Parks and zoos want a dinosaur that looks alive beside a path, holds passers-by for a minute and survives being touched. We need an outdoor animatronic theropod: a two-legged hunter with a horn over each eye, three-clawed hands and a scaly hide without visible gaps. It stands on its own two legs and does not walk. It turns and nods its head, opens its mouth, blinks, moves its arms, breathes at the flanks and swings its tail.

Visitors will lean on it, hang on its tail and put hands in its mouth. It runs through an eight-hour day in sun and rain. Park staff with ordinary tools look after it.

It plugs into our existing control box, which has a separate output for each movement, with its own speed and current limit. The sensor and loudspeaker belong to that box.

The maker is a small workshop for park figures. It assembles by hand and cannot pay for hardened production tools.

| Item | Target or limit |
|---|---|
| Volume | 40 a year |
| Cost to make | 5,000 euro, without control box |
| Length; height | 3 to 4 m; under 2 m, for doorways |
| Plot, all movement included | 4 x 2 m |
| Mass | under 150 kg |
| Head turn; nod | at least 35°; 20° in all |
| Jaw; arms; tail | at least 20°; 15°; 25° in all |
| Flank movement | at least 20 mm |
| Visitor leaning on the back | 500 N downward |
| Pull down at tail, snout, lower jaw or hand | 200 N |
| Sideways push at tail or snout | 200 N |
| Closing force at the teeth | at most 75 N |
| Supply | 24 V DC, 1,200 W, one 24-pole plug, size 24-28 |
| Electrical parts | IP65 |
| Ground fixing | M12 anchors |

## Design

**What visitors do to it**

The movements are slow and light; the visitors set the sizes. A 200 N sideways push at the end of the tail's steel, 1.55 m behind its pivot, is 310 Nm. A push at the snout, 0.73 m ahead of the neck pivot, is 146 Nm. No affordable drive should resist that, so the joints need a way to yield and something solid to yield against.

The figure also needs anchoring. A 500 N lean turned sideways at 1.2 m gives 600 Nm, while 133 kg on a base 640 mm wide resists with only 133 x 9.81 x 0.32 = 418 Nm. Four tabs inside the 1,500 x 640 mm base take the M12 anchors.

**A soft body on a steel skeleton**

A hard shell would carry its own shape, but it needs gaps at the joints. A rim 200 mm from the neck pivot slides about 70 mm during each 20° half turn: a finger trap. I choose hollow foam with a silicone skin over a welded frame. At each joint except the eyelids the foam stops, and a sleeve about 3.5 mm thick, glued to both sides, stretches and folds.

The spine and legs are 40 x 40 x 3 mm tube in S235. Hoops of 8 mm rod hold the foam. Under the back runs a 14 mm bar on three props, the longest span being 346 mm. A 500 N point load there gives about 0.19 x 500 x 0.346 = 33 Nm, or 122 MPa against a yield of 235. A 12 mm bar would reach 194 MPa, too close for a public figure.

**Seven rocking movements from motors that never reverse**

Air cylinders could do the work: 590 N at the tail lever needs only a 40 mm bore at 6 bar. But the site gives 24 V and no air. Reversing servomotors need position sensors and can overrun if one fails. A motor turning one way, with a crank and rod, cannot exceed its stroke. Wiper-type worm gearmotors are cheap and sealed to IP65, so the cost aim settles it: three of 120 W and three of 50 W, plus a small 5 W worm motor for the eyelids. Their brushes spark, which can disturb radios and the control box, so all seven are ordered with spark suppression.

The crank-to-lever ratio fixes each range. At the neck, 35 on 100 mm gives about 40°; at the nod, 25.5 on 120 gives 24°; at the jaw, 17.5 on 80 gives 25°; at the arms, 16 on 90 gives 20°; at the tail, 30.5 on 115 gives 30°. For breathing, 12 on 120 mm turns two hinged paddles through 11.5°, which moves each flank 23 mm. One small crank works both eyelids through 60°.

**Torque needed and torque given**

The 120 W motor gives 9.9 Nm at its crank, the 50 W motor 2.8 Nm. With masses still estimated:

- Neck: head and neck come to about 2 kg m² and accelerate at up to 3.5 rad/s² at full motor speed, which takes 7 Nm; the drive gives 28.
- Nod: 9 kg at 0.22 m is 19 Nm. A balance spring takes off about 4; the drive gives 47.
- Jaw: 3 kg at 0.2 m is 6 Nm; the drive gives 12.6.
- Arms: 4 kg at 0.13 m is 5 Nm, against 15.5.
- Tail: 10 kg at 0.7 m, accelerated at 2.6 rad/s², takes 13 Nm, against 37.
- Breathing: 28 Nm for both paddles.

The surplus is for stretching the skin, which I can't calculate and must test.

**Letting go before something breaks**

At neck, tail and jaw the lever is loose on its axis. Disc springs clamp it to the joint by way of bronze washers at a radius of 50 mm. At the jaw, two faces x 0.2 x 660 N x 0.05 m slip at 13.2 Nm. The rearmost teeth are 218 mm from the hinge, so a hand there feels 60 N. The neck slips at 57 Nm and the tail at 68.

Steel stops lie 1° beyond each stroke. When the clutch drags the same way as the visitor pushes, the neck's peg, 82 mm from the axis, takes (146 + 57) / 0.082 = 2.5 kN; acting 24 mm above its weld, that is about 148 MPa in a 16 mm peg. The tail's peg, 57 mm from its axis, takes (310 + 68) / 0.057 = 6.6 kN, so it is welded along its side to the bearing bracket. The curved clutch slots let the motor finish its stroke while the joint rests on a stop, and the next stroke brings the lever back. For this the control box must allow neck and tail 12.5 A.

**The neck shaft and the mouth**

Neck and tail share one design of folded bracket, bearing units and hub. The neck's hub stands above both bearings, so its 20 mm shaft carries the whole moment: 146 Nm from the pull plus about 50 from the weight, or 250 MPa. Mild steel would yield. Both shafts are quenched and tempered 42CrMo4.

A bent 10 mm rod carries each gum. With 200 N on the front teeth, about 225 mm ahead of the plates, each leg sees up to 230 MPa. That is almost the yield of mild steel, so this rod is S355.

**A tail that lags**

A second motor would make the tail livelier, but adds cost and weight far out. Instead the outer tail hangs on a 16 mm pin and swings 10° each way between two posts. Two springs centre it. They are stretched 15 mm and lose about 11 at full swing, so neither goes slack. A 200 N push puts 220 Nm / 0.07 m = 3.1 kN on a post; supported at both ends over 80 mm, it sees at most 156 MPa. The pull's highest stress in the tail tubes is about 130 MPa, where the 20 mm tube begins.

**Making forty a year**

Tubes are mitre-sawn, plates laser-cut, hoops bent from one length and pivots turned. None of these needs a special tool. Frame parts are welded, dressed at the edges and painted.

The foam is moulded mostly in left and right halves that open sideways, with scales made lower towards the parting so that they release. Moulds repay themselves in repeated scales; carving forty hides would not. The 48 teeth come in three lengths and are printed in resin, as are the toe claws. Hand claws, eyelids and gums are printed in PA12. At these numbers an injection tool would break the cost aim. The eyelids are 2.4 mm shells that move uncovered within reach of visitors. Cut off flat, their front would run out to an edge of about 25° and could cut a finger, so it ends in a full round of 1.2 mm radius.

**Wiring, assembly and access**

The socket stands on the right base rail, its centre 125 mm above the ground. A 14 mm harness climbs the right leg to an IP65 junction box under the spine, behind a 160 x 290 mm belly flap. Seven leads leave it; those to neck and head have slack loops at the pivots.

The base and the trunk are welded first. Then come motors, arm shaft, paddles, tail, neck and head. The bare frame runs before any foam is glued on. Arms and legs follow once trunk and head are covered. Each foot drops over a dowel and takes three M10 x 18 screws. Washer, sole and foot plate total 20 mm, so the tip stays 2 mm clear of the cross member below. The socket unscrews and leaves with the figure.

**Check against the brief**

- Volume: met in method; no process needs hardened tools.
- Cost: not costed, so not shown; parts and working hours must be priced before release. Wiper motors, shared neck and tail parts, the undriven outer tail and printed small parts serve it.
- Length and height: met, about 3.5 m, and 1.75 m with the head raised.
- Plot: met. The tail tip reaches about 0.7 m from the middle line with both joints on their stops.
- Mass: met by estimate. My budget was 120 kg; the pieces add up to about 133.
- Head turn, nod, jaw, arms, tail: met, about 40, 24, 25, 20 and 30°.
- Flanks: met, 23 mm. The look of the blink is to be tested, as is whether the figure holds passers-by for a minute.
- Leaning: met by calculation, 122 MPa in the back bar.
- Pulls: the steel sections worked out here hold. At the hand, 200 N x 0.27 m = 54 Nm gives 134 MPa in the 16 mm arm rod. The open jaw's 12 mm stop takes (80 + 6 + 13) / 0.048 = 2.1 kN, 14 mm out from its plate: at most 170 MPa. Nod and arms have no clutch, so their worms must hold about 26 and 9 Nm at the crank; to be tested.
- Sideways push: to be tested. The neck's peg and the tail's posts hold by calculation; the 5 mm plate under the neck's peg must still be worked out, and the weld of the tail's peg needs a load test.
- Closing force: met by calculation, 60 N. Friction varies, so each clutch is set with a spring balance.
- Supply: met. The motors total 515 W; all current limits together are 48 A, or 1,150 W. The socket is a 24-pole 24-28. Whether the box can give 12.5 A on two outputs is a question for the buyer, not yet answered.
- IP65 and anchors: met by the bought parts and the tabs.
- Eight-hour day: to be tested, brush wear and the skin's life in sun and rain included.

Weak spots remain. Beyond the flap's reach, a mechanic must slit a seam and glue it again. That is no job for park staff, so upkeep stays open: the drives of neck, head and tail need flaps of their own, which aren't in the model yet. The last 0.2 m of tail is foam alone, and a pull there is to be tested.

design.py (build123d, millimetres) builds the pieces and their assembly, and ends with product, the parts list, where each made piece names the folder of its shop programs. Its other words: bodies: what moves as one, the first standing still; joins: how the copies of a body hold; joints: a tree, each at 0 in the pose drawn; stops: copies that meet at the end of a range; loops: pins that close a linkage; springs: their two ends; cables: drawn only; order: each copy with the way it comes from, and how far; show: about six seconds of the product at work; stands: false if it is held, hung or bolted down; mounted: what a wall, door or bench holds; slings: cloth or cord fast to two bodies; carries: the load of its use; yearly: how many are made in a year; spec: the ratings, loads, sizes and flows of such a product; drives: what moves each axis. Part 1 of 4:

FILE: design.py
"""Outdoor animatronic theropod: a welded steel frame, seven worm gearmotors with cranks and rods, and skinned foam."""
import functools
import math
from bisect import bisect
from contextlib import contextmanager
from dataclasses import dataclass
from itertools import accumulate, combinations

from build123d import *

# The nose points to -y and the figure's left is +x. Neck, head and tail are given straight, and turned as they are placed.

# ---- Axes, as (y, z) ----
HIP_Y = -50
NECK_Y = HIP_Y - 700
TAIL_Y = HIP_Y + 300
WHIP_Y = TAIL_Y + 450  # the tail's sprung hinge
NOD = (-940, 1545)
JAW_HINGE = (-1040, 1480)
EYE_AXIS = (-1168, 1633)
SHOULDER_Y = -580
NECK_POSE, TAIL_POSE, JAW_POSE = -17, -5, 8  # degrees from straight, and from shut
SOLE_Z = 98


# ---- The sculpted forms ----
@dataclass(frozen=True)
class Form:
    """rows: sections across the side view, (y, z of one edge, y, z of the other, half width[, x of the middle]).
    full: how square each of the two edges is (2 an ellipse), and how far between them the section is widest.
    domes: the lengths over which the first and the last end close. step: distance between sections; around: points in each.
    relief: swellings (+) and folds (-), each (height, half width, points along it). paired: the same left and right.
    scales: their length, their width, their rise as a share of the lesser, and the part of the girth at the second edge that is only creased."""
    rows: tuple
    full: tuple = (2, 2, 0.5)
    domes: tuple = (0, 0)
    step: float = 25
    around: int = 24
    relief: tuple = ()
    paired: bool = True
    scales: tuple = ()


def upright(*rows):
    return tuple((y, top, y, bottom, half) for y, top, bottom, half in rows)


def level(*rows):
    return tuple((front, z, back, z, half, x) for z, front, back, half, x in rows)


# Over each joint the flesh is left out, and a thin sleeve stretches and folds.
SKIN, NAPE_WALL, WHIP_WALL, FLANK_WALL, MEMBRANE = 3.5, 3.2, 3.7, 4, 4  # their thickness between the scales, and that of the sheets in the mouth
NOD_SEAM, NECK_SEAMS, TAIL_SEAMS, WHIP_SEAMS, ARM_SEAMS = 4, (6, 8), (15, 17), (19, 20), (3, 4)  # the rows of TRUNK and ARM at which these sleeves are glued on
FLANK, FLANK_SKIN, FLANK_PAD = (-315, 1090), (125, 140), (45, 52)  # the same over each breathing paddle: middle and half axes
TRUNK = Form(
    ((-1050, 1685, -1135, 1530, 84), (-1000, 1694, -1125, 1465, 114), (-940, 1689, -1100, 1385, 131), (-878, 1662, -1045, 1326, 132), (-808, 1588, -974, 1270, 128), (-752, 1492, -945, 1243, 128),
     (-692, 1427, -917, 1212, 132), (-630, 1387, -870, 1147, 145), (-578, 1373, -822, 1022, 156), (-520, 1386, -700, 915, 174), (-440, 1375, -520, 862, 200))
    + upright((-335, 1344, 798, 232), (-200, 1305, 722, 238), (-60, 1268, 664, 220), (90, 1224, 680, 198), (175, 1200, 723, 182), (270, 1175, 772, 164), (380, 1149, 804, 146),
              (490, 1128, 820, 132), (600, 1109, 826, 120), (800, 1075, 829, 102), (1000, 1040, 826, 86), (1200, 1005, 820, 72), (1550, 943, 810, 49), (1850, 886, 802, 30), (1995, 862, 797, 23)),
    (2.1, 1.9, 0.44), (0, 60), 16, 56,
    ((-11, 17, (75, -1020, 1350), (85, -935, 1280), (70, -880, 1195), (50, -850, 1110)),  # throat folds
     (10, 18, (105, -990, 1380), (112, -905, 1300), (105, -845, 1215), (85, -815, 1120)),
     (-7, 16, (120, -955, 1410), (125, -870, 1330), (128, -810, 1250)),
     (-5, 16, (34, -985, 1290), (38, -915, 1220), (32, -862, 1142)),
     (-8, 24, (30, -590, 1372), (105, -640, 1310), (150, -690, 1210), (150, -715, 1090)),  # root of the neck
     (-6, 21, (0, -790, 985), (70, -765, 985), (125, -715, 1010)),  # chest folds
     (-6, 21, (0, -715, 922), (70, -690, 930), (115, -650, 950)),
     (20, 85, (225, -340, 1130), (230, -290, 1080)),  # rib cage
     (-14, 25, (205, -460, 1080), (208, -425, 985), (208, -350, 940), (226, -250, 965), (236, -185, 1050), (205, -150, 1170)),  # fold round it
     (-6, 24, (150, -480, 925), (180, -380, 895), (195, -280, 880))), True, (34, 30, 0.125, 0.4))
HEAD = Form(
    upright((-1480, 1532, 1440, 60), (-1405, 1580, 1451, 75), (-1340, 1622, 1462, 92), (-1260, 1670, 1474, 113), (-1170, 1700, 1478, 134),
            (-1080, 1707, 1498, 148), (-1020, 1704, 1511, 149), (-950, 1690, 1506, 144)),
    (2.8, 6, 0.76), (50, 70), 8, 96,
    ((22, 21, (100, -1190, 1668), (104, -1170, 1671)), (13, 19, (82, -1250, 1646), (96, -1205, 1663), (109, -1148, 1670)),  # brow horn
     (11, 15, (58, -1340, 1602), (75, -1285, 1630), (94, -1215, 1658), (108, -1160, 1668), (126, -1120, 1645)),  # ridge from snout to brow
     (7, 48, (118, -1165, 1635)), (-11, 26, (120, -1170, 1630)),  # orbit
     (7, 12, (126, -1122, 1648), (133, -1116, 1626), (136, -1124, 1605), (135, -1140, 1591), (131, -1161, 1585), (126, -1182, 1587), (120, -1201, 1596), (108, -1218, 1618)),  # ring under the eye
     (-8, 22, (86, -1320, 1568), (102, -1262, 1595)),  # hollow before the eye
     (-8, 15, (128, -1075, 1645), (142, -1070, 1600)),  # temple
     (7, 13, (98, -1075, 1682), (126, -1040, 1650), (144, -1028, 1590)),
     (4, 18, (52, -1402, 1556)), (-13, 7.5, (52, -1402, 1555)),  # nostril
     (4, 11, (20, -1474, 1455), (60, -1440, 1458), (84, -1370, 1470), (112, -1260, 1487), (134, -1170, 1492), (148, -1080, 1514), (150, -1015, 1524)),  # lip
     (6, 30, (146, -1090, 1555)),  # cheek
     (-6, 32, (0, -1300, 1647), (0, -1170, 1700))), True, (26, 21, 0.13, 0))
JAW = Form(
    upright((-1446, 1358, 1316, 54), (-1375, 1375, 1310, 72), (-1300, 1394, 1311, 96), (-1200, 1426, 1314, 125), (-1110, 1476, 1326, 143),
            (-1050, 1499, 1350, 147), (-962, 1506, 1400, 142)),
    (6, 2.4, 0.26), (48, 80), 10, 56,
    ((4, 11, (20, -1440, 1348), (58, -1400, 1358), (96, -1300, 1380), (126, -1200, 1410), (144, -1110, 1458), (148, -1040, 1482)),  # lip
     (8, 40, (138, -1070, 1410))), True, (32, 23, 0.13, 0))  # jaw muscle
TONGUE = Form(upright((55, 34, -4, 27), (120, 40, -4, 38), (200, 44, -4, 49), (303, 42, -4, 54)), (2.4, 2.4, 0.55), (40, 0), 18, 24, ((-4, 9, (0, 95, 37), (0, 200, 44), (0, 303, 42)),))
ARM_X = 190
ARM = Form(
    ((-630, 1305, -490, 1305, 66, 96), (-664, 1190, -462, 1185, 88, 132), (-686, 1060, -470, 1055, 90, 150), (-692, 975, -508, 958, 74, 162), (-668, 915, -548, 874, 52, ARM_X),
     (-668, 884, -586, 796, 43, ARM_X), (-705, 862, -680, 768, 40, ARM_X), (-765, 858, -756, 778, 43, ARM_X), (-822, 860, -806, 778, 63, ARM_X), (-860, 837, -843, 790, 66, ARM_X)),
    (2.6, 2.6, 0.5), (75, 0), 16, 40,
    ((8, 35, (190, -675, 985)),  # biceps
     (6, 24, (ARM_X, -585, 800)),  # elbow
     *((7, 14, (ARM_X + x, -845, 845), (ARM_X + x // 2, -805, 856)) for x in (-44, 0, 44)),  # knuckles
     *((-3, 4, (ARM_X - 55, y, z), (ARM_X + 55, y, z)) for y, z in ((-842, 852), (-822, 861), (-800, 862)))), False, (28, 32, 0.1, 0))  # wrinkles across them
POST_X, LEFT_FOOT_Y, RIGHT_FOOT_Y = 166, -100, 270
LEG_SCALES = (34, 42, 0.125, 0)
ANKLE_FOLDS = (195, 220, 245)  # between the scutes at its front
THIGH = ((1200, -40, 140, 70, 105), (1100, -95, 150, 106, 152), (1000, -160, 145, 120, 180))
LEFT_LEG = Form(
    level(*THIGH, (880, -235, 110, 126, 207), (760, -260, 45, 110, 216), (620, -226, 0, 98, 201), (480, -178, -16, 80, 176), (350, -158, -30, 64, 160),
          (240, -166, -32, 64, 158), (160, -178, -24, 71, 160), (SOLE_Z, -188, -14, 82, 162)),
    (2.2, 2.2, 0.5), (70, 0), 10, 32,
    ((10, 45, (235, -255, 790)), (-6, 34, (300, -40, 1000), (330, -80, 860), (324, -110, 760)), *((-3, 7, (125, -162, z), (192, -162, z)) for z in ANKLE_FOLDS)), False, LEG_SCALES)
RIGHT_LEG = Form(  # given as a left leg
    level(*THIGH, (880, -195, 165, 114, 182), (740, -212, 160, 114, 178), (600, -188, 162, 110, 176), (480, -75, 210, 88, 166), (360, 70, 290, 68, 160),
          (260, 172, 358, 60, 158), (170, 192, 348, 68, 160), (SOLE_Z, 182, 356, 82, 162)),
    (2.2, 2.2, 0.5), (70, 0), 10, 32,
    ((8, 45, (180, -205, 660)), (-6, 34, (300, 20, 1000), (294, 0, 760)), *((-3, 7, (125, 194, z), (192, 194, z)) for z in ANKLE_FOLDS)), False, LEG_SCALES)
TOE = Form(upright((-205, 50, -20, 27), (-160, 62, -20, 36), (-125, 68, -20, 33), (-90, 88, -20, 36), (-50, 100, -20, 32)), (2.2, 4, 0.86), (0, 0), 25, 16)
FOOT_TURN, TOE_SPLAY = {1: 35, -1: 16}, (-32, 0, 32)  # degrees outward

# ---- The steel frame
BASE_TUBE, MAIN_TUBE, PELVIS_TUBE, NECK_TUBE, TIP_TUBE = (40, 80, 3), (40, 40, 3), (40, 40, 5), (30, 30, 3), (20, 20, 2)  # width, height, wall
BASE_X, BASE_FRONT, BASE_BACK = 300, -500, 960  # middle lines of the rails and ends
THIN, THICK, FLANGE = 5, 8, 10  # plates
FOOT_HOLES = [(98, -42), (0, 107), (-98, -42)]  # beside the toes and behind the heel
HIP_SCREW, FOOT_SCREW = 20, 18  # lengths of the M10; those of the feet end inside the foot plate, clear of the cross member under it
TOE_CLAW_Z, TANG = 23, (28, 14)  # length and height of the steel in a toe's claw
HIP_D, HIP_HOLES, CABLE_HOLE, HARNESS_Z = 120, 68, 25, 125
BRACKET_WEB, BRACKET_WIDE, BRACKET_HIGH, BRACKET_BEND = 73, 90, 136, 12
SPINE_FRONT, SPINE_BACK = (NECK_Y + BRACKET_WEB, 1100), (TAIL_Y - BRACKET_WEB, 975)
NECK_BRACKET_Z, TAIL_BRACKET_Z = 1064, 877
UNIT_SIZE, UNIT_HOLES, UNIT_FLANGE, UNIT_HIGH, SHAFT_D = 86, 64, 11, 33, 20  # flanged bearing unit UCF204
PILLOW_HOLES, PILLOW_HIGH, PILLOW_FOOT, PILLOW_X, ARM_SHAFT_D = 63, 22, 6, 58, 15  # pillow block KP002
HUB_SIZE, HUB_HIGH, HUB_BOLT, SPIGOT_D, SPIGOT_LONG = 40, 70, 55, 32, 12
FIT = 0.04  # comes off shafts and pins
WELD_FIT = 0.3  # play in a cut hole round what is welded into it
ROD_D, STRUT_D, BACK_ROD_D, RIB_D, FINGER_D = 6, 10, 14, 12, 14
HOOP_D, HOOP_BEND, HOOP_SINK = 8, 14, 0.5  # hoops press this far into the foam
STRUTS = {"Front strut": -458, "Rear strut": 45, "Front root strut": 440, "Rear root strut": 560}  # where they stand on the spine or the tail's tube, under a stringer
THIGH_LEAN, RIGHT_KNEE_Z, RIGHT_HOCK_Z = 6, 646, 262
TAIL_Z, TAIL_STEP_Y, TAIL_END, WHIP_SWING = 962, 1330, (1800, 848), 10
KNUCKLE_SIZE, KNUCKLE_HIGH, KNUCKLE_BORE, WHIP_PIN_D, CLEVIS_GAP, CLEVIS_WIDE = 30, 76, 20, 16, 80, 50
STOP_D, WHIP_STOP_ARM, JAW_STOP_D = 16, 70, 12
SKULL_X, SKULL_TOP, HOUSING_D, HOUSING_LONG = 25, 1606, 38, 46
LOOP_D, LOOP_R, LOOP_LEG, BOW_LEG = 10, 35, 190, 89
PIN_D, PIVOT_D, JAW_PIVOT_LONG, PADDLE_PIVOT_LONG = 10, 22, 76, 90
PADDLE_HINGE, PADDLE_Y, PADDLE_RIB = (95, 1205), -365, (-39, 205, 50)  # rib: heading, radius, angle
EYE_X, EYE_R, LID_R, EYE_PLATE_Y = 105, 17, 20, -1104
RAIL_X, RAIL_Y = -80, -628  # the rod to which the leads of neck and head are tied
SHOULDER_TOP, ELBOW, FINGER_PITCH = (-570, 1204, 77), (-618, 826), 42  # the first is the middle and radius of a circle
CLAWS = {"Inner claw": (116, 136, 17, 22), "Middle claw": (94, 126, 22, 0), "Outer claw": (82, 172, 20, 0)}  # reach, drop, degrees rolled and spread inward
TEETH = {"Short tooth": 23, "Middle tooth": 28, "Long tooth": 33}
UPPER_TEETH, LOWER_TEETH = (1, 1, 2, 1, 2, 2, 1, 2, 1, 2, 1, 0), (1, 1, 1, 1, 1, 0, 1, 0, 1, 2, 1, 1)  # from the front backward
UPPER_GUM, LOWER_GUM = ((-1470, 1441), 8.8), ((-1440, 1359), 14.6)  # front point and slope
GUM_THICK, GUM_DEEP, GUM_RIM, TOOTH_ROOT = 3, 12, 7.5, (3.9, 4.8)  # the plate, its ridge, and the half axes of a tooth's oval root
STRAP_Y, STRAP_HOLES = (95, 200), [(-16, 0), (16, 0)]
UPPER_ROW = ((0, 2), (28, 10), (49, 35), (62, 70), (78, 135), (97, 215))  # (x, distance back) of the teeth
LOWER_ROW = ((0, 7), (22, 13), (40, 34), (53, 68), (69, 135), (82, 200))
MOUTH_DEEP = {UPPER_ROW: 312, LOWER_ROW: 235}

# The rooms in the foam, (y, top, bottom, half width), and which of these sections have a hoop
BACK_LINE, ROOT_LINE, TIP_LINE = ((-470, 1330), (125, 1175)), ((425, 1108), (575, 1079)), ((840, 1036), (1480, 930))


def on_line(line, y):
    (y0, z0), (y1, z1) = line
    return z0 + (z1 - z0) * (y - y0) / (y1 - y0)


def under(line, *rows):
    return tuple((y, on_line(line, y), bottom, half) for y, bottom, half in rows)


def feathered(row, past):
    """Where a sleeve begins, the foam runs out to a thin edge."""
    y, top, _, bottom, half = TRUNK.rows[row]
    return y + past, top - 9, bottom + 12, half - 10


BODY_HOOPS = ((-615, 1322, 935, 130),) + under(BACK_LINE, (-470, 895, 160), (-225, 785, 186), (-135, 750, 182), (30, 730, 162), (125, 748, 150))
BODY_ROOM = tuple(sorted(BODY_HOOPS + under(BACK_LINE, (-320, 830, 184)) + ((-800, 1235, 1040, 78), (180, 1161, 772, 145))))
ROOT_HOOPS = under(ROOT_LINE, (425, 844, 109), (500, 852, 101), (575, 857, 94))
ROOT_ROOM = (feathered(TAIL_SEAMS[1], -1), *ROOT_HOOPS, (605, 1080, 854, 96))
TIP_HOOPS = under(TIP_LINE, (840, 860, 70), (960, 857, 63), (1090, 853, 55), (1220, 848, 47), (1350, 843, 40), (1480, 837, 34))
TIP_ROOM = (feathered(WHIP_SEAMS[1], -1), *TIP_HOOPS, (TAIL_END[0] + 5, 868, 828, 17))
NECK_HOOPS = ((68, 92, -164, 102), (120, 90, -168, 100))  # along the neck post, and from it toward the nape
NECK_ROOM = ((-20, 100, -155, 115), *NECK_HOOPS, (300, 90, -176, 100))

# ---- The drives
LARGE, SMALL = (96, 42, 64, 160, 40, 64), (76, 34, 50, 130, 32, 54)  # wiper motors for a lorry and for a car: gear case, its depth, can, its reach, its offset, circle of the three M6
RATINGS = {LARGE: (120, 80, 30), SMALL: (50, 65, 45), (): (5, 50, 60)}  # watts, ratio, rpm; the wiper motors have one worm stage of module 0.8
MOTOR_BOSS = 10


@dataclass(frozen=True)
class RodEnd:
    """A female rod end of series SI: bore, eye, width, ball, its width, length, shank, length of rod screwed in."""
    d: int
    eye: float
    wide: float
    ball: float
    ball_wide: float
    long: float
    shank: float
    screwed: float


SI8, SI3 = RodEnd(8, 24, 9, 15.9, 12, 36, 14, 13), RodEnd(3, 12, 4.5, 7.9, 6, 21, 6.5, 7)


def polar(length, degrees, start=(0, 0)):
    return start[0] + length * math.cos(math.radians(degrees)), start[1] + length * math.sin(math.radians(degrees))


def heading(a, b):
    return math.degrees(math.atan2(b[1] - a[1], b[0] - a[0]))


def corner(a, b, opposite):
    """The angle between two sides of a triangle."""
    return math.degrees(math.acos((a * a + b * b - opposite * opposite) / (2 * a * b)))


@dataclass(frozen=True)
class Drive:
    """A motor whose crank rocks a lever by a rod. Points and angles lie in the plane of the motor's feet."""
    face: Plane
    motor: tuple
    crank: float
    pivot: tuple
    lever: float
    middle: float  # the lever's direction at mid stroke
    pose: float  # and how far from that it stands
    size: tuple
    can: float  # the direction of the motor's can
    hand: int
    slot: float  # the direction of the slot in its plate, between two of its feet

    @property
    def half_swing(self):
        return math.degrees(math.asin(self.crank / self.lever))

    @property
    def lever_pin(self):
        return polar(self.lever, self.middle + self.pose, self.pivot)

    @property
    def rod(self):
        return sum(math.dist(self.motor, polar(self.lever, self.middle + way * self.half_swing, self.pivot)) for way in (-1, 1)) / 2

    @property
    def crank_angle(self):
        return heading(self.motor, self.lever_pin) - corner(self.crank, math.dist(self.motor, self.lever_pin), self.rod)

    @property
    def crank_pin(self):
        return polar(self.crank, self.crank_angle, self.motor)

    @property
    def swing(self):
        """The joint's range from its pose: from one dead centre of the crank to the other."""
        stands = (self.middle + self.pose - heading(self.pivot, self.motor) + 180) % 360 - 180
        low, high = sorted(math.copysign(corner(self.lever, math.dist(self.pivot, self.motor), self.rod + way * self.crank), stands) - stands for way in (-1, 1))
        return [math.ceil(low), math.floor(high)]

    @property
    def torque(self):
        """N m at the crank: the motor gives 65% of its input."""
        watts, _, rpm = RATINGS[self.size]
        return watts * 0.65 * 0.4 / (rpm * math.pi / 30)

    def at(self, point, height=0, angle=0):
        return self.face.location * Pos(*point, height) * Rot(0, 0, angle)


def aside(x, point=(0, 0), angle=0):
    """A frame in the side view: its X at that angle from +y, its Z along +x."""
    return Plane.YZ.offset(x).location * Pos(*point) * Rot(0, 0, angle)


def sloped(point, angle):
    """A frame in the middle plane whose Y rises by that angle."""
    return Pos(0, *point) * Rot(angle, 0, 0)


def in_side_view(frame, y, z):
    return tuple((frame * Pos(0, y, z)).position)[1:]


CRANK_AT, SPACER, SHORT_SPACER = 15, 15, 5
TAPER_D, TAPER = 13, 1 / 3  # a wiper motor's shaft end, at the back of its crank
BREATH_CRANK_AT, BREATH_CRANK_LONG, BREATH_SHAFT_D, ROLL_PIN = 12, 18, 12, (4, 40)
BALL_AT = CRANK_AT + THICK + SPACER + SI8.ball_wide / 2
SPINE_SLOPE = heading(SPINE_FRONT, SPINE_BACK)
HIP = (HIP_Y, on_line((SPINE_FRONT, SPINE_BACK), HIP_Y))
POST_FOOT = (NECK_Y, NECK_BRACKET_Z + BRACKET_HIGH + UNIT_HIGH + HUB_HIGH)
POST_SLOPE, POST_LONG = heading(POST_FOOT, NOD), math.dist(POST_FOOT, NOD)
POST = sloped(POST_FOOT, POST_SLOPE) * Rot(0, 180, 0)  # Y along the neck post, Z toward the nape
TIP_START = (WHIP_Y + KNUCKLE_SIZE / 2, TAIL_Z)
TIP_STEP, TIP_SLOPE = (TAIL_STEP_Y, on_line((TIP_START, TAIL_END), TAIL_STEP_Y)), heading(TIP_START, TAIL_END)


def on_spine(y):
    return sloped((y, on_line((SPINE_FRONT, SPINE_BACK), y)), SPINE_SLOPE)


SHOULDER = in_side_view(on_spine(SHOULDER_Y), 0, -MAIN_TUBE[1] / 2 - THIN - PILLOW_HIGH)
HAND = sloped(((ARM.rows[-1][0] + ARM.rows[-1][2]) / 2, (ARM.rows[-1][1] + ARM.rows[-1][3]) / 2), heading(ARM.rows[-1][2:4], ARM.rows[-1][:2]) - 90)  # fingers along its -Y
PALM = in_side_view(HAND, 28, 0)
THIGH_TOP = polar(45, 90 - THIGH_LEAN, HIP)
LEG_POSTS = {1: (THIGH_TOP, (LEFT_FOOT_Y, on_line((THIGH_TOP, HIP), LEFT_FOOT_Y)), (LEFT_FOOT_Y, SOLE_Z)),
             -1: (THIGH_TOP, (HIP_Y - (HIP[1] - RIGHT_KNEE_Z) * math.tan(math.radians(THIGH_LEAN)), RIGHT_KNEE_Z), (RIGHT_FOOT_Y, RIGHT_HOCK_Z), (RIGHT_FOOT_Y, SOLE_Z))}
DRIVES = {
    "Neck": Drive(Plane.XY.offset(1220), (-30, -558), 35, (0, NECK_Y), 100, 38, NECK_POSE, LARGE, 0, 1, 180),
    "Nod": Drive(Plane.YZ.offset(NECK_TUBE[1] / 2), in_side_view(POST, 160, -76), 25.5, NOD, 120, POST_SLOPE + 110, 0, LARGE, POST_SLOPE + 180, -1, POST_SLOPE),
    "Jaw": Drive(Plane.YZ.offset(SKULL_X), (-1160, 1558), 17.5, JAW_HINGE, 80, 90, JAW_POSE - 12.5, SMALL, 170, 1, 110),
    "Eyelid": Drive(Plane.XZ.offset(-EYE_PLATE_Y), (0, EYE_AXIS[1]), 7, (EYE_X, EYE_AXIS[1]), 13.8, 97, 26, (), 0, 1, 0),
    "Arm": Drive(Plane.YZ.offset(-MAIN_TUBE[0] / 2 - THIN), (-425, 994), 16, SHOULDER, 90, 285, 0, SMALL, 0, 1, 300),
    "Breath": Drive(Plane((0, PADDLE_Y, 0), (-1, 0, 0), (0, 1, 0)), (0, 1122), 12, (-PADDLE_HINGE[0], PADDLE_HINGE[1]), 120, 10, 5.6, SMALL, 0, 1, 180),
    "Tail": Drive(Plane.XY.offset(905), (64, 99), 30.5, (0, TAIL_Y), 115, -20, TAIL_POSE, LARGE, 270, -1, 210)}
# Neck, tail and jaw have a slip clutch: the lever is loose on its axis, and disc springs clamp it between bronze washers through a curved slot.
# A hand that pushes the joint, or lies in the mouth, makes it slip. Steel stops then take the load, and bring it back to its place in the next stroke.
CLUTCH_R, CLUTCH_D, CLUTCH_WASHER, CLUTCH_FRICTION, STOP_PLAY = 50, 28, 2, 0.2, 1  # the play is in degrees beyond each end of the stroke
DISC_PACKS = {"Heavy disc pack": (3, 1.5, 1.65, 2840), "Nested disc pack": (1, 3, 3.22, 3400), "Light disc pack": (5, 0.8, 1.05, 660)}  # discs or nests of discs in series, their thickness, the height of each as set, newtons
CLUTCHES = {"Neck": "Heavy disc pack", "Tail": "Nested disc pack", "Jaw": "Light disc pack"}
STOP_PEGS = {"Neck": (82, 90), "Tail": (BRACKET_WEB - THICK - STOP_D / 2, -90)}  # distance and direction from the axis
PEG_ROOM = 3  # between a stop peg and the floor of its quadrant's notch
NOD_SPRING = {"wire": 2.5, "outer": 22, "active_coils": 40, "free_length": 140, "fitted_length": 210, "ends": "hooks"}
TAIL_SPRING = {"wire": 3, "outer": 20, "active_coils": 28, "free_length": 115, "fitted_length": 130, "ends": "hooks"}
NOD_SPRING_ARM, TAIL_SPRING_X, SPRING_BAR_Y = 48, 65, 645
NECK_AT = Pos(0, NECK_Y, 0) * Rot(0, 0, NECK_POSE) * Pos(0, -NECK_Y, 0)
TAIL_AT = Pos(0, TAIL_Y, 0) * Rot(0, 0, TAIL_POSE) * Pos(0, -TAIL_Y, 0)

# ---- Materials and finishes ----
PAINTED, PLATED = ("mild steel S235", "black paint"), ("mild steel S235", "zinc steel")
STRONG, TEMPERED = ("structural steel S355", "black paint"), ("alloy steel 42CrMo4", "zinc steel")  # the latter is bought quenched and tempered
STAINLESS, BRONZE = ("stainless steel 304", "stainless steel"), ("phosphor bronze", "bronze")
HIDE, DARK_HIDE = ("foam", "#98613f paint"), ("foam", "#785440 paint")
PIECES = {}


# ---- Sculpting ----
def through(rows, at):
    """The row at a place between the given ones (2.5: half way from the third to the fourth), on a smooth curve through them all."""
    k = min(int(at), len(rows) - 2)
    t, a, b = at - k, rows[k], rows[k + 1]
    before, after, span = rows[max(k - 1, 0)], rows[min(k + 2, len(rows) - 1)], apart(a, b)
    lead, trail = span / (apart(before, a) + span), span / (span + apart(b, after))
    return [(1 + 2 * t) * (1 - t) ** 2 * p + t * (1 - t) ** 2 * (q - o) * lead + t * t * (3 - 2 * t) * q + t * t * (t - 1) * (r - p) * trail for o, p, q, r in zip(before, a, b, after)]


def apart(a, b):
    return (math.dist(a[:2], b[:2]) + math.dist(a[2:4], b[2:4])) / 2


def stations(form, first, last, step):
    """Each section's row, and the share of its size that a dome leaves it."""
    run = [0, *accumulate(apart(a, b) for a, b in zip(form.rows, form.rows[1:]))]
    nose, tip = form.domes[0] * (first == 0), form.domes[1] * (last == len(run) - 1)
    start, end = run[first] + nose, run[last] - tip
    count = max(round((end - start) / step), 3)

    def dome(depth):
        n = max(round(1.6 * depth / step), 4) * bool(depth)
        return [math.radians(81 * (k + 1) / n) for k in range(n)]

    places = [(start - nose * math.sin(a), math.cos(a)) for a in dome(nose)[::-1]] + [(start + (end - start) * k / count, 1) for k in range(count + 1)]
    places += [(end + tip * math.sin(a), math.cos(a)) for a in dome(tip)]
    spans = [max(min(bisect(run, s) - 1, len(run) - 2), 0) for s, _ in places]
    return [(through(form.rows, k + (s - run[k]) / (run[k + 1] - run[k])), share) for k, (s, share) in zip(spans, places)]


def widest(form, row):
    """The middle of a section's widest line."""
    return Vector(row[5] if len(row) > 5 else 0, row[0] + (row[2] - row[0]) * form.full[2], row[1] + (row[3] - row[1]) * form.full[2])


def ring(form, row, share, count):
    """Points at even steps round one section, from its first edge by way of +x."""
    middle, fine = widest(form, row), []
    y, z = middle.Y, middle.Z
    for k in range(181):
        c, s = math.cos(math.radians(k)), math.sin(math.radians(k))
        power, edge = (form.full[0], row[:2]) if c > 0 else (form.full[1], row[2:4])
        r = (abs(c) ** power + abs(s) ** power) ** (-1 / power)
        reach = r * abs(c) * share ** min(2 / power, 1)
        fine.append((row[4] * share * r * s, y + (edge[0] - y) * reach, z + (edge[1] - z) * reach))
    run, half = [0, *accumulate(map(math.dist, fine, fine[1:]))], []
    for k in range(count // 2 + 1):
        s = run[-1] * k / (count // 2)
        i = min(bisect(run, s) - 1, 179)
        half.append([p + (q - p) * (s - run[i]) / (run[i + 1] - run[i]) for p, q in zip(fine[i], fine[i + 1])])
    return [Vector(middle.X + x, y, z) for x, y, z in half] + [Vector(middle.X - x, y, z) for x, y, z in half[-2:0:-1]]


def handed(rings):
    """1 if the rings run anticlockwise about the way from the first to the last, else -1."""
    points, following = rings[len(rings) // 2], rings[len(rings) // 2 + 1]
    quarter = len(points) // 4
    return math.copysign(1, (points[quarter] - points[0]).cross(points[2 * quarter] - points[0]).dot(following[quarter] - points[quarter]))


def lifted(rings, height, mitred=False):
    """Rings of points moved outward by height(ring, point, normal). The ends stay flat; mitred: they keep the full height where they are cut aslant."""
    count, last, way, moved = len(rings[0]), len(rings) - 1, handed(rings), []
    for i, points in enumerate(rings):
        normals = [(points[(j + 1) % count] - points[j - 1]).cross(rings[min(i + 1, last)][j] - rings[max(i - 1, 0)][j]).normalized() * way for j in range(count)]
        lifts = [n * height(i, p, n) for p, n in zip(points, normals)]
        if min(i, last - i) <= mitred:
            across = (points[count // 2] - points[0]).cross(points[count // 4] - points[0]).normalized()
            lifts = [(v - across * v.dot(across)) / max(1 - mitred * n.dot(across) ** 2, 0.4) for v, n in zip(lifts, normals)]
        moved.append([p + v for p, v in zip(points, lifts)])
    return moved


def nearest(point, line):
    """The point of a polyline that lies nearest."""
    found = [line[0]]
    for a, b in zip(line, line[1:]):
        t = min(max(sum((p - u) * (v - u) for p, u, v in zip(point, a, b)) / math.dist(a, b) ** 2, 0), 1)
        found.append([u + (v - u) * t for u, v in zip(a, b)])
    return min(found, key=lambda q: math.dist(point, q))


def raised(form, point, normal):
    """How far the relief lifts the skin at a point."""
    flip = -1 if form.paired and point.X < 0 else 1
    p, n, lift = (flip * point.X, point.Y, point.Z), (flip * normal.X, normal.Y, normal.Z), 0
    for height, width, *line in form.relief:
        q = nearest(p, line)
        if (far := math.dist(p, q)) < 3 * width + 20:
            deep = sum((a - b) * c for a, b, c in zip(p, q, n))
            lift += height * math.exp(-(far ** 2 - 0.9 * deep ** 2) / width ** 2)
    return lift


@functools.cache
def net(form, first=0, last=None, step=None, around=None, twist=None, wall=0):
    """The rings of points of a form between two of its rows, with the relief. twist: (y of an upright axis, degrees, the end ring that stays behind by them). wall: how far under the skin they lie."""
    places = stations(form, first, last or len(form.rows) - 1, step or form.step)
    rings = [ring(form, row, share, around or form.around) for row, share in places]
    rings = lifted(rings, lambda i, point, normal: raised(form, point, normal) * places[i][1] ** 2)
    if twist:
        pivot, shares = Vector(0, twist[0], 0), [1 - abs(i - twist[2] % len(rings)) / (len(rings) - 1) for i in range(len(rings))]
        rings = [[pivot + (p - pivot).rotate(Axis.Z, -twist[1] * share * share * (3 - 2 * share)) for p in points] for points, share in zip(rings, shares)]
    return lifted(rings, lambda *_: -wall, mitred=True) if wall else rings


def lofted(rings):
    """The smooth faces through rings of points, lofted four sections at a time, and their two rims. Their own seam lies on the right."""
    count = len(rings[0])
    start = -(count // 4 + 1)
    sections = [Wire([Edge.make_spline(points[start:] + points[:start], periodic=True, parameters=list(range(count + 1)))]) for points in rings]
    return [Shell.make_loft(sections[k:k + 4]).face() for k in range(0, len(rings) - 1, 3)], [sections[0], sections[-1]]


def blend(weights, points):
    return tuple(sum(w * v for w, v in zip(weights, values)) for values in zip(*points))


def between(points, t):
    """On the smooth curve through four points, between the second and the third."""
    return blend((-t * (1 - t) ** 2 / 2, 1 + t * t * (3 * t - 5) / 2, t * (1 + 4 * t - 3 * t * t) / 2, t * t * (t - 1) / 2), points)


def poles(points):
    """The poles of the cubic through four points."""
    return [points[0], blend((-5 / 6, 3, -3 / 2, 1 / 3), points), blend((1 / 3, -3 / 2, 3, -5 / 6), points), points[3]]


def surface(rings):
    """The smooth surface through rings of points: a function of the place along the rings, and round them."""
    grid, count = [[tuple(p) for p in points] for points in rings], len(rings[0])
    before, after = ([blend((2, -1), pair) for pair in zip(grid[a], grid[b])] for a, b in ((0, 1), (-1, -2)))
    grid = [before, *grid, after]

    def spot(u, v):
        i, j = min(int(u), len(rings) - 2), math.floor(v)
        return between([between([points[(j + k) % count] for k in (-1, 0, 1, 2)], v - j) for points in grid[i:i + 4]], u - i)

    return spot


def patch(spot, corners, up=Vector(), inner=(1, 2)):
    """The poles of a surface between four places on it. up: how far the inner ones are lifted."""
    thirds = (0, 1 / 3, 2 / 3, 1)
    lines = [poles([spot(*blend(((1 - s) * (1 - t), s * (1 - t), s * t, (1 - s) * t), corners)) for s in thirds]) for t in thirds]
    return [[Vector(p) + up * (s in inner and t in (1, 2)) for t, p in enumerate(poles(line))] for s, line in enumerate(zip(*lines))]


def patched(rings):
    """The smooth faces as patches, each over three rings and three points, and their two rims."""
    spot, rows, columns = surface(rings), math.ceil((len(rings) - 1) / 3), len(rings[0]) // 3
    u, v = (len(rings) - 1) / rows, len(rings[0]) / columns
    grid = [[patch(spot, [((i + a) * u, (j + b + 0.5) * v) for a, b in ((0, 0), (0, 1), (1, 1), (1, 0))]) for j in range(columns)] for i in range(rows)]
    return [Face.make_bezier_surface(one) for row in grid for one in row], [Wire([Edge.make_bezier(*(line[end] for line in one)) for one in grid[end]]) for end in (0, -1)]


def scaly(rings, scales, keeled):
    """The faces with scales, domed or keeled, and their two rims. The scales lie in staggered rows, no two alike."""
    long, wide, rise, creased = scales
    grid, spot, count, way = [[tuple(p) for p in points] for points in rings], surface(rings), len(rings[0]), handed(rings)
    rows = round(2 * sum(sum(map(math.dist, a, b)) for a, b in zip(grid, grid[1:])) / count / long)
    columns = 2 * round(sum(sum(map(math.dist, points, points[1:] + points[:1])) for points in grid) / len(grid) / wide)

    def knot(i, j):
        stray = [0.2 * math.sin(k * i * i + 7 * (j % columns) ** 2 + i * (j % columns)) for k in (1, 4)]
        return min(max((i + 0.5 + stray[0]) / (rows + 1), 0), 1) * (len(rings) - 1), (j + 0.5 + stray[1]) * count / columns

    @functools.cache
    def point(i, j):
        return Vector(spot(*knot(i, j % columns)))

    def lift(i, j):
        lengthwise, across = point(i + 1, j) - point(i - 1, j), point(i, j + 1) - point(i, j - 1)
        normal = across.cross(lengthwise).normalized() * way
        bold = min(max((abs(2 * j / columns - 1) - creased) * 6 + 0.6, 0.2), 1) if creased else 1
        return normal * (rise * min(lengthwise.length, across.length, long, wide) * bold * min(0.5 + abs(normal.X), 1))

    def dome(corners, *lifted_by):
        return patch(spot, [knot(*corner) for corner in corners], *lifted_by)

    def keel(corners, top):
        return [Face(Wire.make_polygon([point(*a), point(*b), top])) for a, b in zip(corners, corners[1:])]

    faces, rims = [], {0: [], rows: []}
    for i, j in ((i, j) for i in range(rows + 1) for j in range(columns) if (i + j) % 2):
        up, inward = lift(i, j), -1 if i else 1
        if i not in rims:
            corners = [(i - 1, j), (i, j + 1), (i + 1, j), (i, j - 1)]
            faces += keel([*corners, corners[0]], point(i, j) + up * 0.8) if keeled else [Face.make_bezier_surface(dome(corners, up))]
            continue
        for side in (1, -1):  # a scale at an end runs out to the rim, in two halves
            corners = [(i - inward, j), (i - inward, j + side), (i, j + side), (i + inward, j)]
            if keeled:
                faces += keel(corners, point(i, j) + up * 0.6)
                rims[i].append(Edge.make_line(point(*corners[0]), point(*corners[1])))
            else:
                half = dome(corners, up, (0, 1, 2))
                faces.append(Face.make_bezier_surface(half))
                rims[i].append(Edge.make_bezier(*(line[0] for line in half)))
    return faces, [Wire(edges) for edges in rims.values()]


SKINS = {"head": (HEAD,), "jaw": (JAW,), "tongue": (TONGUE,), "left leg": (LEFT_LEG,), "right leg": (RIGHT_LEG,), "toe": (TOE,),
         "left foot": (LEFT_LEG, 8, None, 25), "right foot": (RIGHT_LEG, 8, None, 25),
         "shoulder": (ARM, 0, ARM_SEAMS[0]), "arm": (ARM, *ARM_SEAMS), "forearm": (ARM, ARM_SEAMS[1], None, 5),
         "nod": (TRUNK, 0, NOD_SEAM, 22, 60), "collar": (TRUNK, NOD_SEAM, NECK_SEAMS[0], 22, 60), "neck": (TRUNK, *NECK_SEAMS, 18, 60, (NECK_Y, NECK_POSE, -1)),
         "torso": (TRUNK, NECK_SEAMS[1], TAIL_SEAMS[0], 20, 60), "tail": (TRUNK, *TAIL_SEAMS, 35, 36, (TAIL_Y, TAIL_POSE, 0)),
         "tail root": (TRUNK, TAIL_SEAMS[1], WHIP_SEAMS[0], 35, 36), "whip": (TRUNK, *WHIP_SEAMS, 35, 36), "tail tip": (TRUNK, WHIP_SEAMS[1], None, 25, 36)}
KEELED = ("torso", "tail", "tail root", "whip", "tail tip", "left leg", "right leg")


@functools.cache
def smooth(name, wall=0):
    """A form without scales, or what lies so far under it."""
    faces, rims = lofted(net(*SKINS[name], wall=wall))
    return Solid(Shell([*faces, *map(Face, rims)]))


@functools.cache
def bed(name):
    """The same as a seat for the foam that lies against it."""
    faces, rims = patched(net(*SKINS[name], wall=0))
    return Solid(Shell([*faces, *map(Face, rims)]))


@functools.cache
def skin(name, wall=0):
    """A form with its scales: solid, or a sleeve with that wall."""
    faces, rims = scaly(net(*SKINS[name], wall=0), SKINS[name][0].scales, name in KEELED)
    if not wall:
        return Solid(Shell([*faces, *map(Face, rims)]))
    lining, mouths = lofted(net(*SKINS[name], wall=wall))
    return Solid(Shell([*faces, *lining, *(Face(rim, [mouth]) for rim, mouth in zip(rims, mouths))]))


# ---- Shapes that many pieces share ----
STANDING, HANGING = (Align.CENTER, Align.CENTER, Align.MIN), (Align.CENTER, Align.CENTER, Align.MAX)
OVER = Rot(180, 0, 0)


def made(stuff, **more):
    """Lists a made piece under its function's name."""
    def listed(make):
        folder = make.__name__[5:]
        PIECES[folder.replace("_", " ").capitalize()] = {"folder": folder, "material": stuff[0], "finish": stuff[1], **more}
        return functools.cache(make)
    return listed


def bought(sold_as, **more):
    def listed(make):
        PIECES[make.__name__[5:].replace("_", " ").capitalize()] = {"bought": sold_as, **more}
        return functools.cache(make)
    return listed


def thread(d, start, end, male=False):
    return {"male": male, "d": d, "pitch": {3: 0.5, 4: 0.7, 6: 1, 8: 1.25, 10: 1.5}[d], "from": list(start), "to": list(end)}


def tapped(d, points, thick):
    return [thread(d, (*p, thick), (*p, 0)) for p in points]


def square(pitch, across=None):
    return [(x * pitch / 2, y * (across or pitch) / 2) for x in (-1, 1) for y in (-1, 1)]


def block(x, y, z):
    """The box between two values of each coordinate."""
    return Solid.make_box(*(abs(b - a) for a, b in (x, y, z)), Plane((min(x), min(y), min(z))))


def rounded_outline(discs):
    """The outline drawn taut round discs (x, y, radius), given anticlockwise."""
    leans = [heading(a, b) - math.degrees(math.acos((a[2] - b[2]) / math.dist(a[:2], b[:2]))) for a, b in zip(discs, [*discs[1:], discs[0]])]
    with BuildSketch() as outline:
        with BuildLine():
            for k, disc in enumerate(discs):
                before, after, following = leans[k - 1], leans[k], discs[(k + 1) % len(discs)]
                ThreePointArc(*(polar(disc[2], before + (after - before) % 360 * share, disc) for share in (0, 0.5, 1)))
                Line(polar(disc[2], after, disc), polar(following[2], after, following))
        make_face()
    return outline.sketch


def oblong(x0, x1, y0, y1, r=5):
    return rounded_outline([(x0 + r, y0 + r, r), (x1 - r, y0 + r, r), (x1 - r, y1 - r, r), (x0 + r, y1 - r, r)])


def sector(r, middle, half):
    with BuildSketch() as outline:
        with BuildLine():
            arc = CenterArc((0, 0), r, middle - half, 2 * half)
            Polyline(arc @ 1, (0, 0), arc @ 0)
        make_face()
        fillet(outline.vertices(), 5)
    return outline.sketch


def curved_slot(r, middle, half, width):
    with BuildSketch() as outline:
        with BuildLine():
            outer, inner = (CenterArc((0, 0), r + way * width / 2, middle - half, 2 * half) for way in (1, -1))
            for end, way in ((0, -1), (1, 1)):
                ThreePointArc(outer @ end, polar(width / 2, middle + way * (half + 90), polar(r, middle + way * half)), inner @ end)
        make_face()
    return outline.sketch


def motor_holes(drive, middle):
    return [polar(drive.size[5] / 2, drive.can + angle, middle) for angle in (0, 120, 240)]


def plate(outline, thick, holes=(), drive=None, window=None):
    """A flat plate. holes: (diameter, points). drive: the three fixings and the open slot of its motor. window: a further cut-out."""
    with BuildPart() as part:
        with BuildSketch():
            add(outline)
            for d, points in [*holes, *([(6.6, motor_holes(drive, drive.motor))] if drive else [])]:
                with Locations(*points):
                    Circle(d / 2, mode=Mode.SUBTRACT)
            if drive:
                with Locations(polar(70, drive.slot, drive.motor)):
                    SlotCenterToCenter(140, 23, drive.slot, mode=Mode.SUBTRACT)
            if window:
                add(window, mode=Mode.SUBTRACT)
        extrude(amount=thick)
    return part.part


def tube(section, length, start=0, end=0):
    """A length of box section along X, its ends mitred by so many degrees."""
    wide, high, wall = section
    with BuildPart() as part:
        with BuildSketch(Plane.YZ.offset(-wide)):
            RectangleRounded(wide, high, wall + 1)
            RectangleRounded(wide - 2 * wall, high - 2 * wall, 1, mode=Mode.SUBTRACT)
        extrude(amount=length + 2 * wide)
        split(bisect_by=Plane((0, 0, 0), z_dir=(*polar(1, -start), 0)))
        split(bisect_by=Plane((length, 0, 0), z_dir=(*polar(-1, -end), 0)))
    return part.part


def bent(d, moves):
    """Rod bent in the XY plane, from the origin along X. A move is a straight length, or (degrees to the left, radius)."""
    with BuildPart() as part:
        with BuildLine() as path:
            point, way = Vector(), Vector(1, 0, 0)
            for move in moves:
                edge = JernArc(point, way, move[1], move[0]) if isinstance(move, tuple) else Line(point, point + way * move)
                point, way = edge @ 1, edge % 1
        with BuildSketch(Plane.YZ):
            Circle(d / 2)
        sweep(path=path.wire())
    return part.part


def rod(d, length, mitre=0):
    with BuildPart() as part:
        with Locations((0, 0, -d)):
            Cylinder(d / 2, length + d, align=STANDING)
        split(bisect_by=Plane.XY.rotated((0, -mitre, 0)))
    return part.part


def turned(steps, bore=0, edge=0.5, cross=()):
    """A turned piece along Z. steps: (diameter, length) from below. edge: the chamfer of both ends. cross: holes along X, (diameter, z)."""
    with BuildPart() as part:
        for (d, length), top in zip(steps, accumulate(length for _, length in steps)):
            with Locations((0, 0, top)):
                Cylinder(d / 2, length, align=HANGING)
        if bore:
            Hole(bore / 2)
        if edge:
            ends = part.edges().filter_by(GeomType.CIRCLE).group_by(Axis.Z)
            chamfer(ends[0] + ends[-1], edge)
        for d, z in cross:
            with Locations(Pos(0, 0, z) * Rot(0, 90, 0)):
                Hole(d / 2)
    return part.part


def oval_radii(across, upward):
    """An oval of four quarter circles with these half axes: the radius of its ends and of its sides."""
    step = (upward - across) / (math.sqrt(2) - 1)
    return upward - step / math.sqrt(2), across + step / math.sqrt(2)


def hoop_moves(row, tube_z, tube_half):
    """A hoop in one length: a spoke from the side of its tube, then once round. A weld closes the gap at its end"""
    _, top, bottom, half = row
    across, upward = (v - HOOP_D / 2 + HOOP_SINK for v in (half, (top - bottom) / 2))
    (end, side), spoke, first = oval_radii(across, upward), tube_z - (top + bottom) / 2, min(HOOP_BEND, round(across * 0.35))
    meets, stops = math.degrees(math.asin((spoke + first) / (side - first))), math.degrees(math.asin((spoke - 0.75 * HOOP_D) / side))
    return [across - side + polar(side - first, meets)[0] - tube_half, (90 + meets, first), (45 - meets, side), (90, end), (90, side), (90, end), (45 + stops, side)]


def mitres(path, k):
    """Length and end cuts of the k-th tube of a post."""
    ways = [heading(a, b) for a, b in zip(path, path[1:])]
    return math.dist(path[k], path[k + 1]), (ways[k] - ways[max(k - 1, 0)]) / 2, (ways[k] - ways[min(k + 1, len(ways) - 1)]) / 2


# ---- Cutting lists ----
ROOT_END = WHIP_Y - 22 - THICK
HIP_FLANGE_X = POST_X - MAIN_TUBE[1] / 2 - THICK
TUBES = {"Base rail": (BASE_TUBE, BASE_BACK - BASE_FRONT, 45, -45), "Base end": (BASE_TUBE, 2 * BASE_X, 45, -45), "Cross member": (BASE_TUBE, 2 * BASE_X - BASE_TUBE[0]),
         "Left thigh tube": (MAIN_TUBE, *mitres(LEG_POSTS[1], 0)), "Left shin tube": (MAIN_TUBE, *mitres(LEG_POSTS[1], 1)),
         "Right thigh tube": (MAIN_TUBE, *mitres(LEG_POSTS[-1], 0)), "Right shin tube": (MAIN_TUBE, *mitres(LEG_POSTS[-1], 1)), "Right ankle tube": (MAIN_TUBE, *mitres(LEG_POSTS[-1], 2)),
         "Spine": (MAIN_TUBE, math.dist(SPINE_FRONT, SPINE_BACK), SPINE_SLOPE, SPINE_SLOPE), "Pelvis tube": (PELVIS_TUBE, HIP_FLANGE_X - FLANGE - MAIN_TUBE[1] / 2),
         "Neck post": (NECK_TUBE, POST_LONG - 30, POST_SLOPE - 90), "Tail root tube": (MAIN_TUBE, ROOT_END - TAIL_Y - HUB_SIZE / 2),
         "Tail middle tube": (NECK_TUBE, math.dist(TIP_START, TIP_STEP), TIP_SLOPE), "Tail tip tube": (TIP_TUBE, math.dist(TIP_STEP, TAIL_END) - THIN)}
HOOPS = {f"{name} hoop {letter}": (row, height(row[0]), (TIP_TUBE if row[0] > TAIL_STEP_Y else section)[0] / 2)
         for name, rows, height, section in (("Body", BODY_HOOPS, functools.partial(on_line, (SPINE_FRONT, SPINE_BACK)), MAIN_TUBE), ("Neck", NECK_HOOPS, lambda y: 0, NECK_TUBE),
                                             ("Root", ROOT_HOOPS, lambda y: TAIL_Z, MAIN_TUBE), ("Tip", TIP_HOOPS, functools.partial(on_line, (TIP_START, TAIL_END)), NECK_TUBE))
         for letter, row in zip("abcdef", rows)}
ARM_HUB_D, ARM_ROD_D, ELBOW_R = 28, 16, 32
ELBOW_TURN = (heading(ELBOW, PALM) - heading(SHOULDER, ELBOW) + 180) % 360 - 180
ELBOW_SET = ELBOW_R * abs(math.tan(math.radians(ELBOW_TURN / 2)))
BENT = {"Mouth loop": (LOOP_D, [LOOP_LEG, (180, LOOP_R), LOOP_LEG]), "Snout bow": (ROD_D, [BOW_LEG, (90, HOOP_BEND), 2 * (LOOP_R - HOOP_BEND), (90, HOOP_BEND), BOW_LEG]), "Paddle rib": (RIB_D, [(-PADDLE_RIB[2], PADDLE_RIB[1])]),
        "Arm rod": (ARM_ROD_D, [math.dist(SHOULDER, ELBOW) - ARM_HUB_D / 2 - ELBOW_SET, (ELBOW_TURN, ELBOW_R), math.dist(ELBOW, PALM) - ARM_ROD_D / 2 - ELBOW_SET]),
        **{name: (HOOP_D, hoop_moves(*sizes)) for name, sizes in HOOPS.items()}}
STRINGERS = {"Back stringer": (BACK_ROD_D, BACK_LINE), "Root stringer": (HOOP_D, ROOT_LINE), "Tip stringer": (HOOP_D, TIP_LINE)}


def under_hoops(line, depth):
    """A frame along a line of hoops, so far below their inner edge."""
    return sloped((line[0][0], line[0][1] + HOOP_SINK - HOOP_D / 2), heading(*line)) * Pos(0, 0, -HOOP_D / 2 - depth)


def strut_foot(y):
    return (on_spine(y) if y < TAIL_Y else Pos(0, y, TAIL_Z)) * Pos(0, 0, MAIN_TUBE[0] / 2)


def strut_cut(y):
    """Length and mitre, from the top of the tube to the underside of the stringer."""
    d, line = STRINGERS["Back stringer" if y < TAIL_Y else "Root stringer"]
    mitre = SPINE_SLOPE * (y < TAIL_Y) - heading(*line)
    return -(under_hoops(line, d).inverse() * strut_foot(y)).position.Z / math.cos(math.radians(mitre)), mitre

RODS = {"Palm bar": (ARM_ROD_D, 100), "Finger rod": (FINGER_D, 48), "Thumb rod": (FINGER_D, 40, -CLAWS["Inner claw"][3]), "Paddle bar": (ROD_D, 110), "Cable rail": (ROD_D, 420), "Spring pin": (ROD_D, 2 * (SKULL_X + THIN)),
        "Stop peg": (STOP_D, 30), "Stop post": (STOP_D, CLEVIS_GAP), "Jaw stop": (JAW_STOP_D, 2 * (SKULL_X + CRANK_AT + THICK)),
        **{name: (d, round(math.dist(*line)) + 24) for name, (d, line) in STRINGERS.items()}, **{name: (STRUT_D, *strut_cut(y)) for name, y in STRUTS.items()}}
NECK_SHAFT_LONG, TAIL_SHAFT_LONG, SHAFT_FOOT = 231, 172, THICK
TAIL_SHAFT_PIN = BRACKET_HIGH + UNIT_HIGH - SHAFT_FOOT + ROLL_PIN[0] / 2  # it lands on the upper bearing, in line with the hub's bolt
LID_BOSS, LID_LEVER_AT, LID_CRANK_AT = 7, 36, 10
BEARING_D, BEARING_WIDE = 32, 10  # ball bearing 6201-2RS
RING_D, NOD_SPACER = 17, SKULL_X + THIN - HOUSING_LONG / 2  # what bears on the inner rings of the nod's bearings
TURNED = {"Neck shaft": dict(steps=[(SHAFT_D - FIT, NECK_SHAFT_LONG)], edge=1, cross=[(8.1, BRACKET_HIGH + UNIT_HIGH + HUB_BOLT - SHAFT_FOOT)]),
          "Tail shaft": dict(steps=[(SHAFT_D - FIT, TAIL_SHAFT_LONG)], edge=1, cross=[(8.1, THICK + UNIT_HIGH + HUB_BOLT - SHAFT_FOOT), (ROLL_PIN[0], TAIL_SHAFT_PIN)]),
          "Arm shaft": dict(steps=[(ARM_SHAFT_D - FIT, 2 * ARM_X + 24)], edge=1, cross=[(6.1, 27), (6.1, 2 * ARM_X - 3)]),
          "Arm hub": dict(steps=[(ARM_HUB_D, 38)], bore=ARM_SHAFT_D, cross=[(6.1, 11)]),
          "Jaw pivot": dict(steps=[(PIVOT_D, JAW_PIVOT_LONG)], bore=14), "Paddle pivot": dict(steps=[(PIVOT_D, PADDLE_PIVOT_LONG)], bore=14),
          "Bush": dict(steps=[(20, 1.5), (14.05, 12)], bore=PIN_D + 0.1, edge=0.3),  # pressing it in closes the bore by 0.04
          "Rod spacer": dict(steps=[(15, SPACER)], bore=8.2, edge=0.3), "Short rod spacer": dict(steps=[(15, SHORT_SPACER)], bore=8.2, edge=0),
          "Tail bush": dict(steps=[(26, 1.5), (KNUCKLE_BORE + 0.06, 16)], bore=WHIP_PIN_D + 0.1, edge=0.3),
          "Friction washer": dict(steps=[(CLUTCH_D, CLUTCH_WASHER)], bore=10.2, edge=0),
          "Breath crank": dict(steps=[(ROLL_PIN[1], BREATH_CRANK_LONG)], bore=BREATH_SHAFT_D),
          "Nod spacer": dict(steps=[(RING_D + 0.05, NOD_SPACER)], bore=12.2), "Nod bush": dict(steps=[(RING_D - FIT, NOD_SPACER + 2)], bore=12.2),
          "Nod sleeve": dict(steps=[(RING_D, 3), (23.7, HOUSING_LONG - 2 * (BEARING_WIDE + 3)), (RING_D, 3)], bore=12.2),  # its belly centres it in the housing
          "Lid crank spacer": dict(steps=[(5.5, 2)], bore=3.2, edge=0), "Left lid spacer": dict(steps=[(5.5, 13)], bore=3.2, edge=0), "Right lid spacer": dict(steps=[(5.5, 5)], bore=3.2, edge=0),
          "Eye stalk": dict(steps=[(8, LID_LEVER_AT - THIN - 0.3), (4, 22.3)], edge=0.3), "Nod housing": dict(steps=[(HOUSING_D, HOUSING_LONG)], bore=24)}


# ---- Tubes, rods and turned pieces ----
@made(PAINTED)
def make_base_rail():
    return tube(*TUBES["Base rail"])


@made(PAINTED)
def make_base_end():
    return tube(*TUBES["Base end"])


@made(PAINTED)
def make_cross_member():
    return tube(*TUBES["Cross member"])


@made(PAINTED)
def make_left_thigh_tube():
    return tube(*TUBES["Left thigh tube"])


@made(PAINTED)
def make_left_shin_tube():
    return tube(*TUBES["Left shin tube"])


@made(PAINTED)
def make_right_thigh_tube():
    return tube(*TUBES["Right thigh tube"])


@made(PAINTED)
def make_right_shin_tube():
    return tube(*TUBES["Right shin tube"])


GROMMET_Z = HARNESS_Z + 6


@made(PAINTED)
def make_right_ankle_tube():
    """The harness comes out at the heel."""
    length = tube(*TUBES["Right ankle tube"])
    with BuildPart() as part:
        add(length)
        with Locations(Pos(RIGHT_HOCK_Z - GROMMET_Z, 0, 0) * Rot(-90, 0, 0)):
            Cylinder(CABLE_HOLE / 2, MAIN_TUBE[0], align=STANDING, mode=Mode.SUBTRACT)
    return part.part


@made(PAINTED)
def make_spine():
    return tube(*TUBES["Spine"])


@made(PAINTED)
def make_pelvis_tube():
    return tube(*TUBES["Pelvis tube"])


@made(PAINTED)
def make_neck_post():
    return tube(*TUBES["Neck post"])


@made(PAINTED)
def make_tail_root_tube():
    return tube(*TUBES["Tail root tube"])


@made(PAINTED)
def make_tail_middle_tube():
    return tube(*TUBES["Tail middle tube"])


@made(PAINTED)
def make_tail_tip_tube():
    return tube(*TUBES["Tail tip tube"])


@made(STRONG)
def make_mouth_loop():
    return bent(*BENT["Mouth loop"])


@made(PAINTED)
def make_snout_bow():
    return bent(*BENT["Snout bow"])


@made(PAINTED)
def make_paddle_rib():
    return bent(*BENT["Paddle rib"])


@made(PAINTED)
def make_arm_rod():
    return bent(*BENT["Arm rod"])


@made(PAINTED)
def make_body_hoop_a():
    return bent(*BENT["Body hoop a"])


@made(PAINTED)
def make_body_hoop_b():
    return bent(*BENT["Body hoop b"])


@made(PAINTED)
def make_body_hoop_c():
    return bent(*BENT["Body hoop c"])


@made(PAINTED)
def make_body_hoop_d():
    return bent(*BENT["Body hoop d"])


@made(PAINTED)
def make_body_hoop_e():
    return bent(*BENT["Body hoop e"])


@made(PAINTED)
def make_body_hoop_f():
    return bent(*BENT["Body hoop f"])


@made(PAINTED)
def make_neck_hoop_a():
    return bent(*BENT["Neck hoop a"])


@made(PAINTED)
def make_neck_hoop_b():
    return bent(*BENT["Neck hoop b"])


@made(PAINTED)
def make_root_hoop_a():
    return bent(*BENT["Root hoop a"])


@made(PAINTED)
def make_root_hoop_b():
    return bent(*BENT["Root hoop b"])


@made(PAINTED)
def make_root_hoop_c():
    return bent(*BENT["Root hoop c"])


@made(PAINTED)
def make_tip_hoop_a():
    return bent(*BENT["Tip hoop a"])


@made(PAINTED)
def make_tip_hoop_b():
    return bent(*BENT["Tip hoop b"])


@made(PAINTED)
def make_tip_hoop_c():
    return bent(*BENT["Tip hoop c"])


@made(PAINTED)
def make_tip_hoop_d():
    return bent(*BENT["Tip hoop d"])


@made(PAINTED)
def make_tip_hoop_e():
    return bent(*BENT["Tip hoop e"])


@made(PAINTED)
def make_tip_hoop_f():
    return bent(*BENT["Tip hoop f"])


@made(PAINTED)
def make_palm_bar():
    return rod(*RODS["Palm bar"])


@made(PAINTED)
def make_finger_rod():
    return rod(*RODS["Finger rod"])


@made(PAINTED)
def make_thumb_rod():
    return rod(*RODS["Thumb rod"])


@made(PAINTED)
def make_paddle_bar():
    return rod(*RODS["Paddle bar"])


@made(PAINTED)
def make_cable_rail():
    return rod(*RODS["Cable rail"])


@made(PAINTED)
def make_spring_pin():
    return rod(*RODS["Spring pin"])


@made(PAINTED)
def make_back_stringer():
    return rod(*RODS["Back stringer"])


@made(PAINTED)
def make_root_stringer():
    return rod(*RODS["Root stringer"])


@made(PAINTED)
def make_tip_stringer():
    return rod(*RODS["Tip stringer"])


@made(PAINTED)
def make_front_strut():
    return rod(*RODS["Front strut"])


@made(PAINTED)
def make_rear_strut():
    return rod(*RODS["Rear strut"])


@made(PAINTED)
def make_front_root_strut():
    return rod(*RODS["Front root strut"])


@made(PAINTED)
def make_rear_root_strut():
    return rod(*RODS["Rear root strut"])


@made(PAINTED)
def make_stop_peg():
    return rod(*RODS["Stop peg"])


@made(PAINTED)
def make_stop_post():
    return rod(*RODS["Stop post"])


@made(PAINTED)
def make_jaw_stop():
    return rod(*RODS["Jaw stop"])


@made(TEMPERED)
def make_neck_shaft():
    return turned(**TURNED["Neck shaft"])


@made(TEMPERED)
def make_tail_shaft():
    return turned(**TURNED["Tail shaft"])


@made(STRONG)
def make_arm_shaft():
    return turned(**TURNED["Arm shaft"])


@made(PAINTED)
def make_arm_hub():
    return turned(**TURNED["Arm hub"])


@made(PAINTED)
def make_jaw_pivot():
    return turned(**TURNED["Jaw pivot"])


@made(PAINTED)
def make_paddle_pivot():
    return turned(**TURNED["Paddle pivot"])


@made(BRONZE)
def make_bush():
    return turned(**TURNED["Bush"])


@made(BRONZE)
def make_tail_bush():
    return turned(**TURNED["Tail bush"])


@made(BRONZE)
def make_friction_washer():
    return turned(**TURNED["Friction washer"])


@made(STAINLESS)
def make_rod_spacer():
    return turned(**TURNED["Rod spacer"])


@made(STAINLESS)
def make_short_rod_spacer():
    return turned(**TURNED["Short rod spacer"])


@made(STAINLESS)
def make_nod_spacer():
    return turned(**TURNED["Nod spacer"])


@made(STAINLESS)
def make_nod_bush():
    return turned(**TURNED["Nod bush"])


@made(STAINLESS)
def make_nod_sleeve():
    return turned(**TURNED["Nod sleeve"])


@made(STAINLESS)
def make_lid_crank_spacer():
    return turned(**TURNED["Lid crank spacer"])


@made(STAINLESS)
def make_left_lid_spacer():
    return turned(**TURNED["Left lid spacer"])


@made(STAINLESS)
def make_right_lid_spacer():
    return turned(**TURNED["Right lid spacer"])


@made(("brass C360", "brass"), threads=[thread(4, (0, 0, 0), (0, 0, 10))])
def make_eye_stalk():
    blank = turned(**TURNED["Eye stalk"])
    with BuildPart() as part:
        add(blank)
        Cylinder(2, 10, align=STANDING, mode=Mode.SUBTRACT)
        Cylinder(1.65, 12, align=STANDING, mode=Mode.SUBTRACT)
    return part.part


BEARING_SEAT = BEARING_D - 0.02  # N7


@made(PAINTED)
def make_nod_housing():
    blank = turned(**TURNED["Nod housing"], edge=0)
    with BuildPart() as part:
        add(blank)
        with Locations((0, 0, 0), (0, 0, HOUSING_LONG - BEARING_WIDE)):
            Cylinder(BEARING_SEAT / 2, BEARING_WIDE, align=STANDING, mode=Mode.SUBTRACT)
        ends = part.edges().filter_by(GeomType.CIRCLE).group_by(Axis.Z)
        chamfer(ends[0] + ends[-1], 0.5)
    return part.part
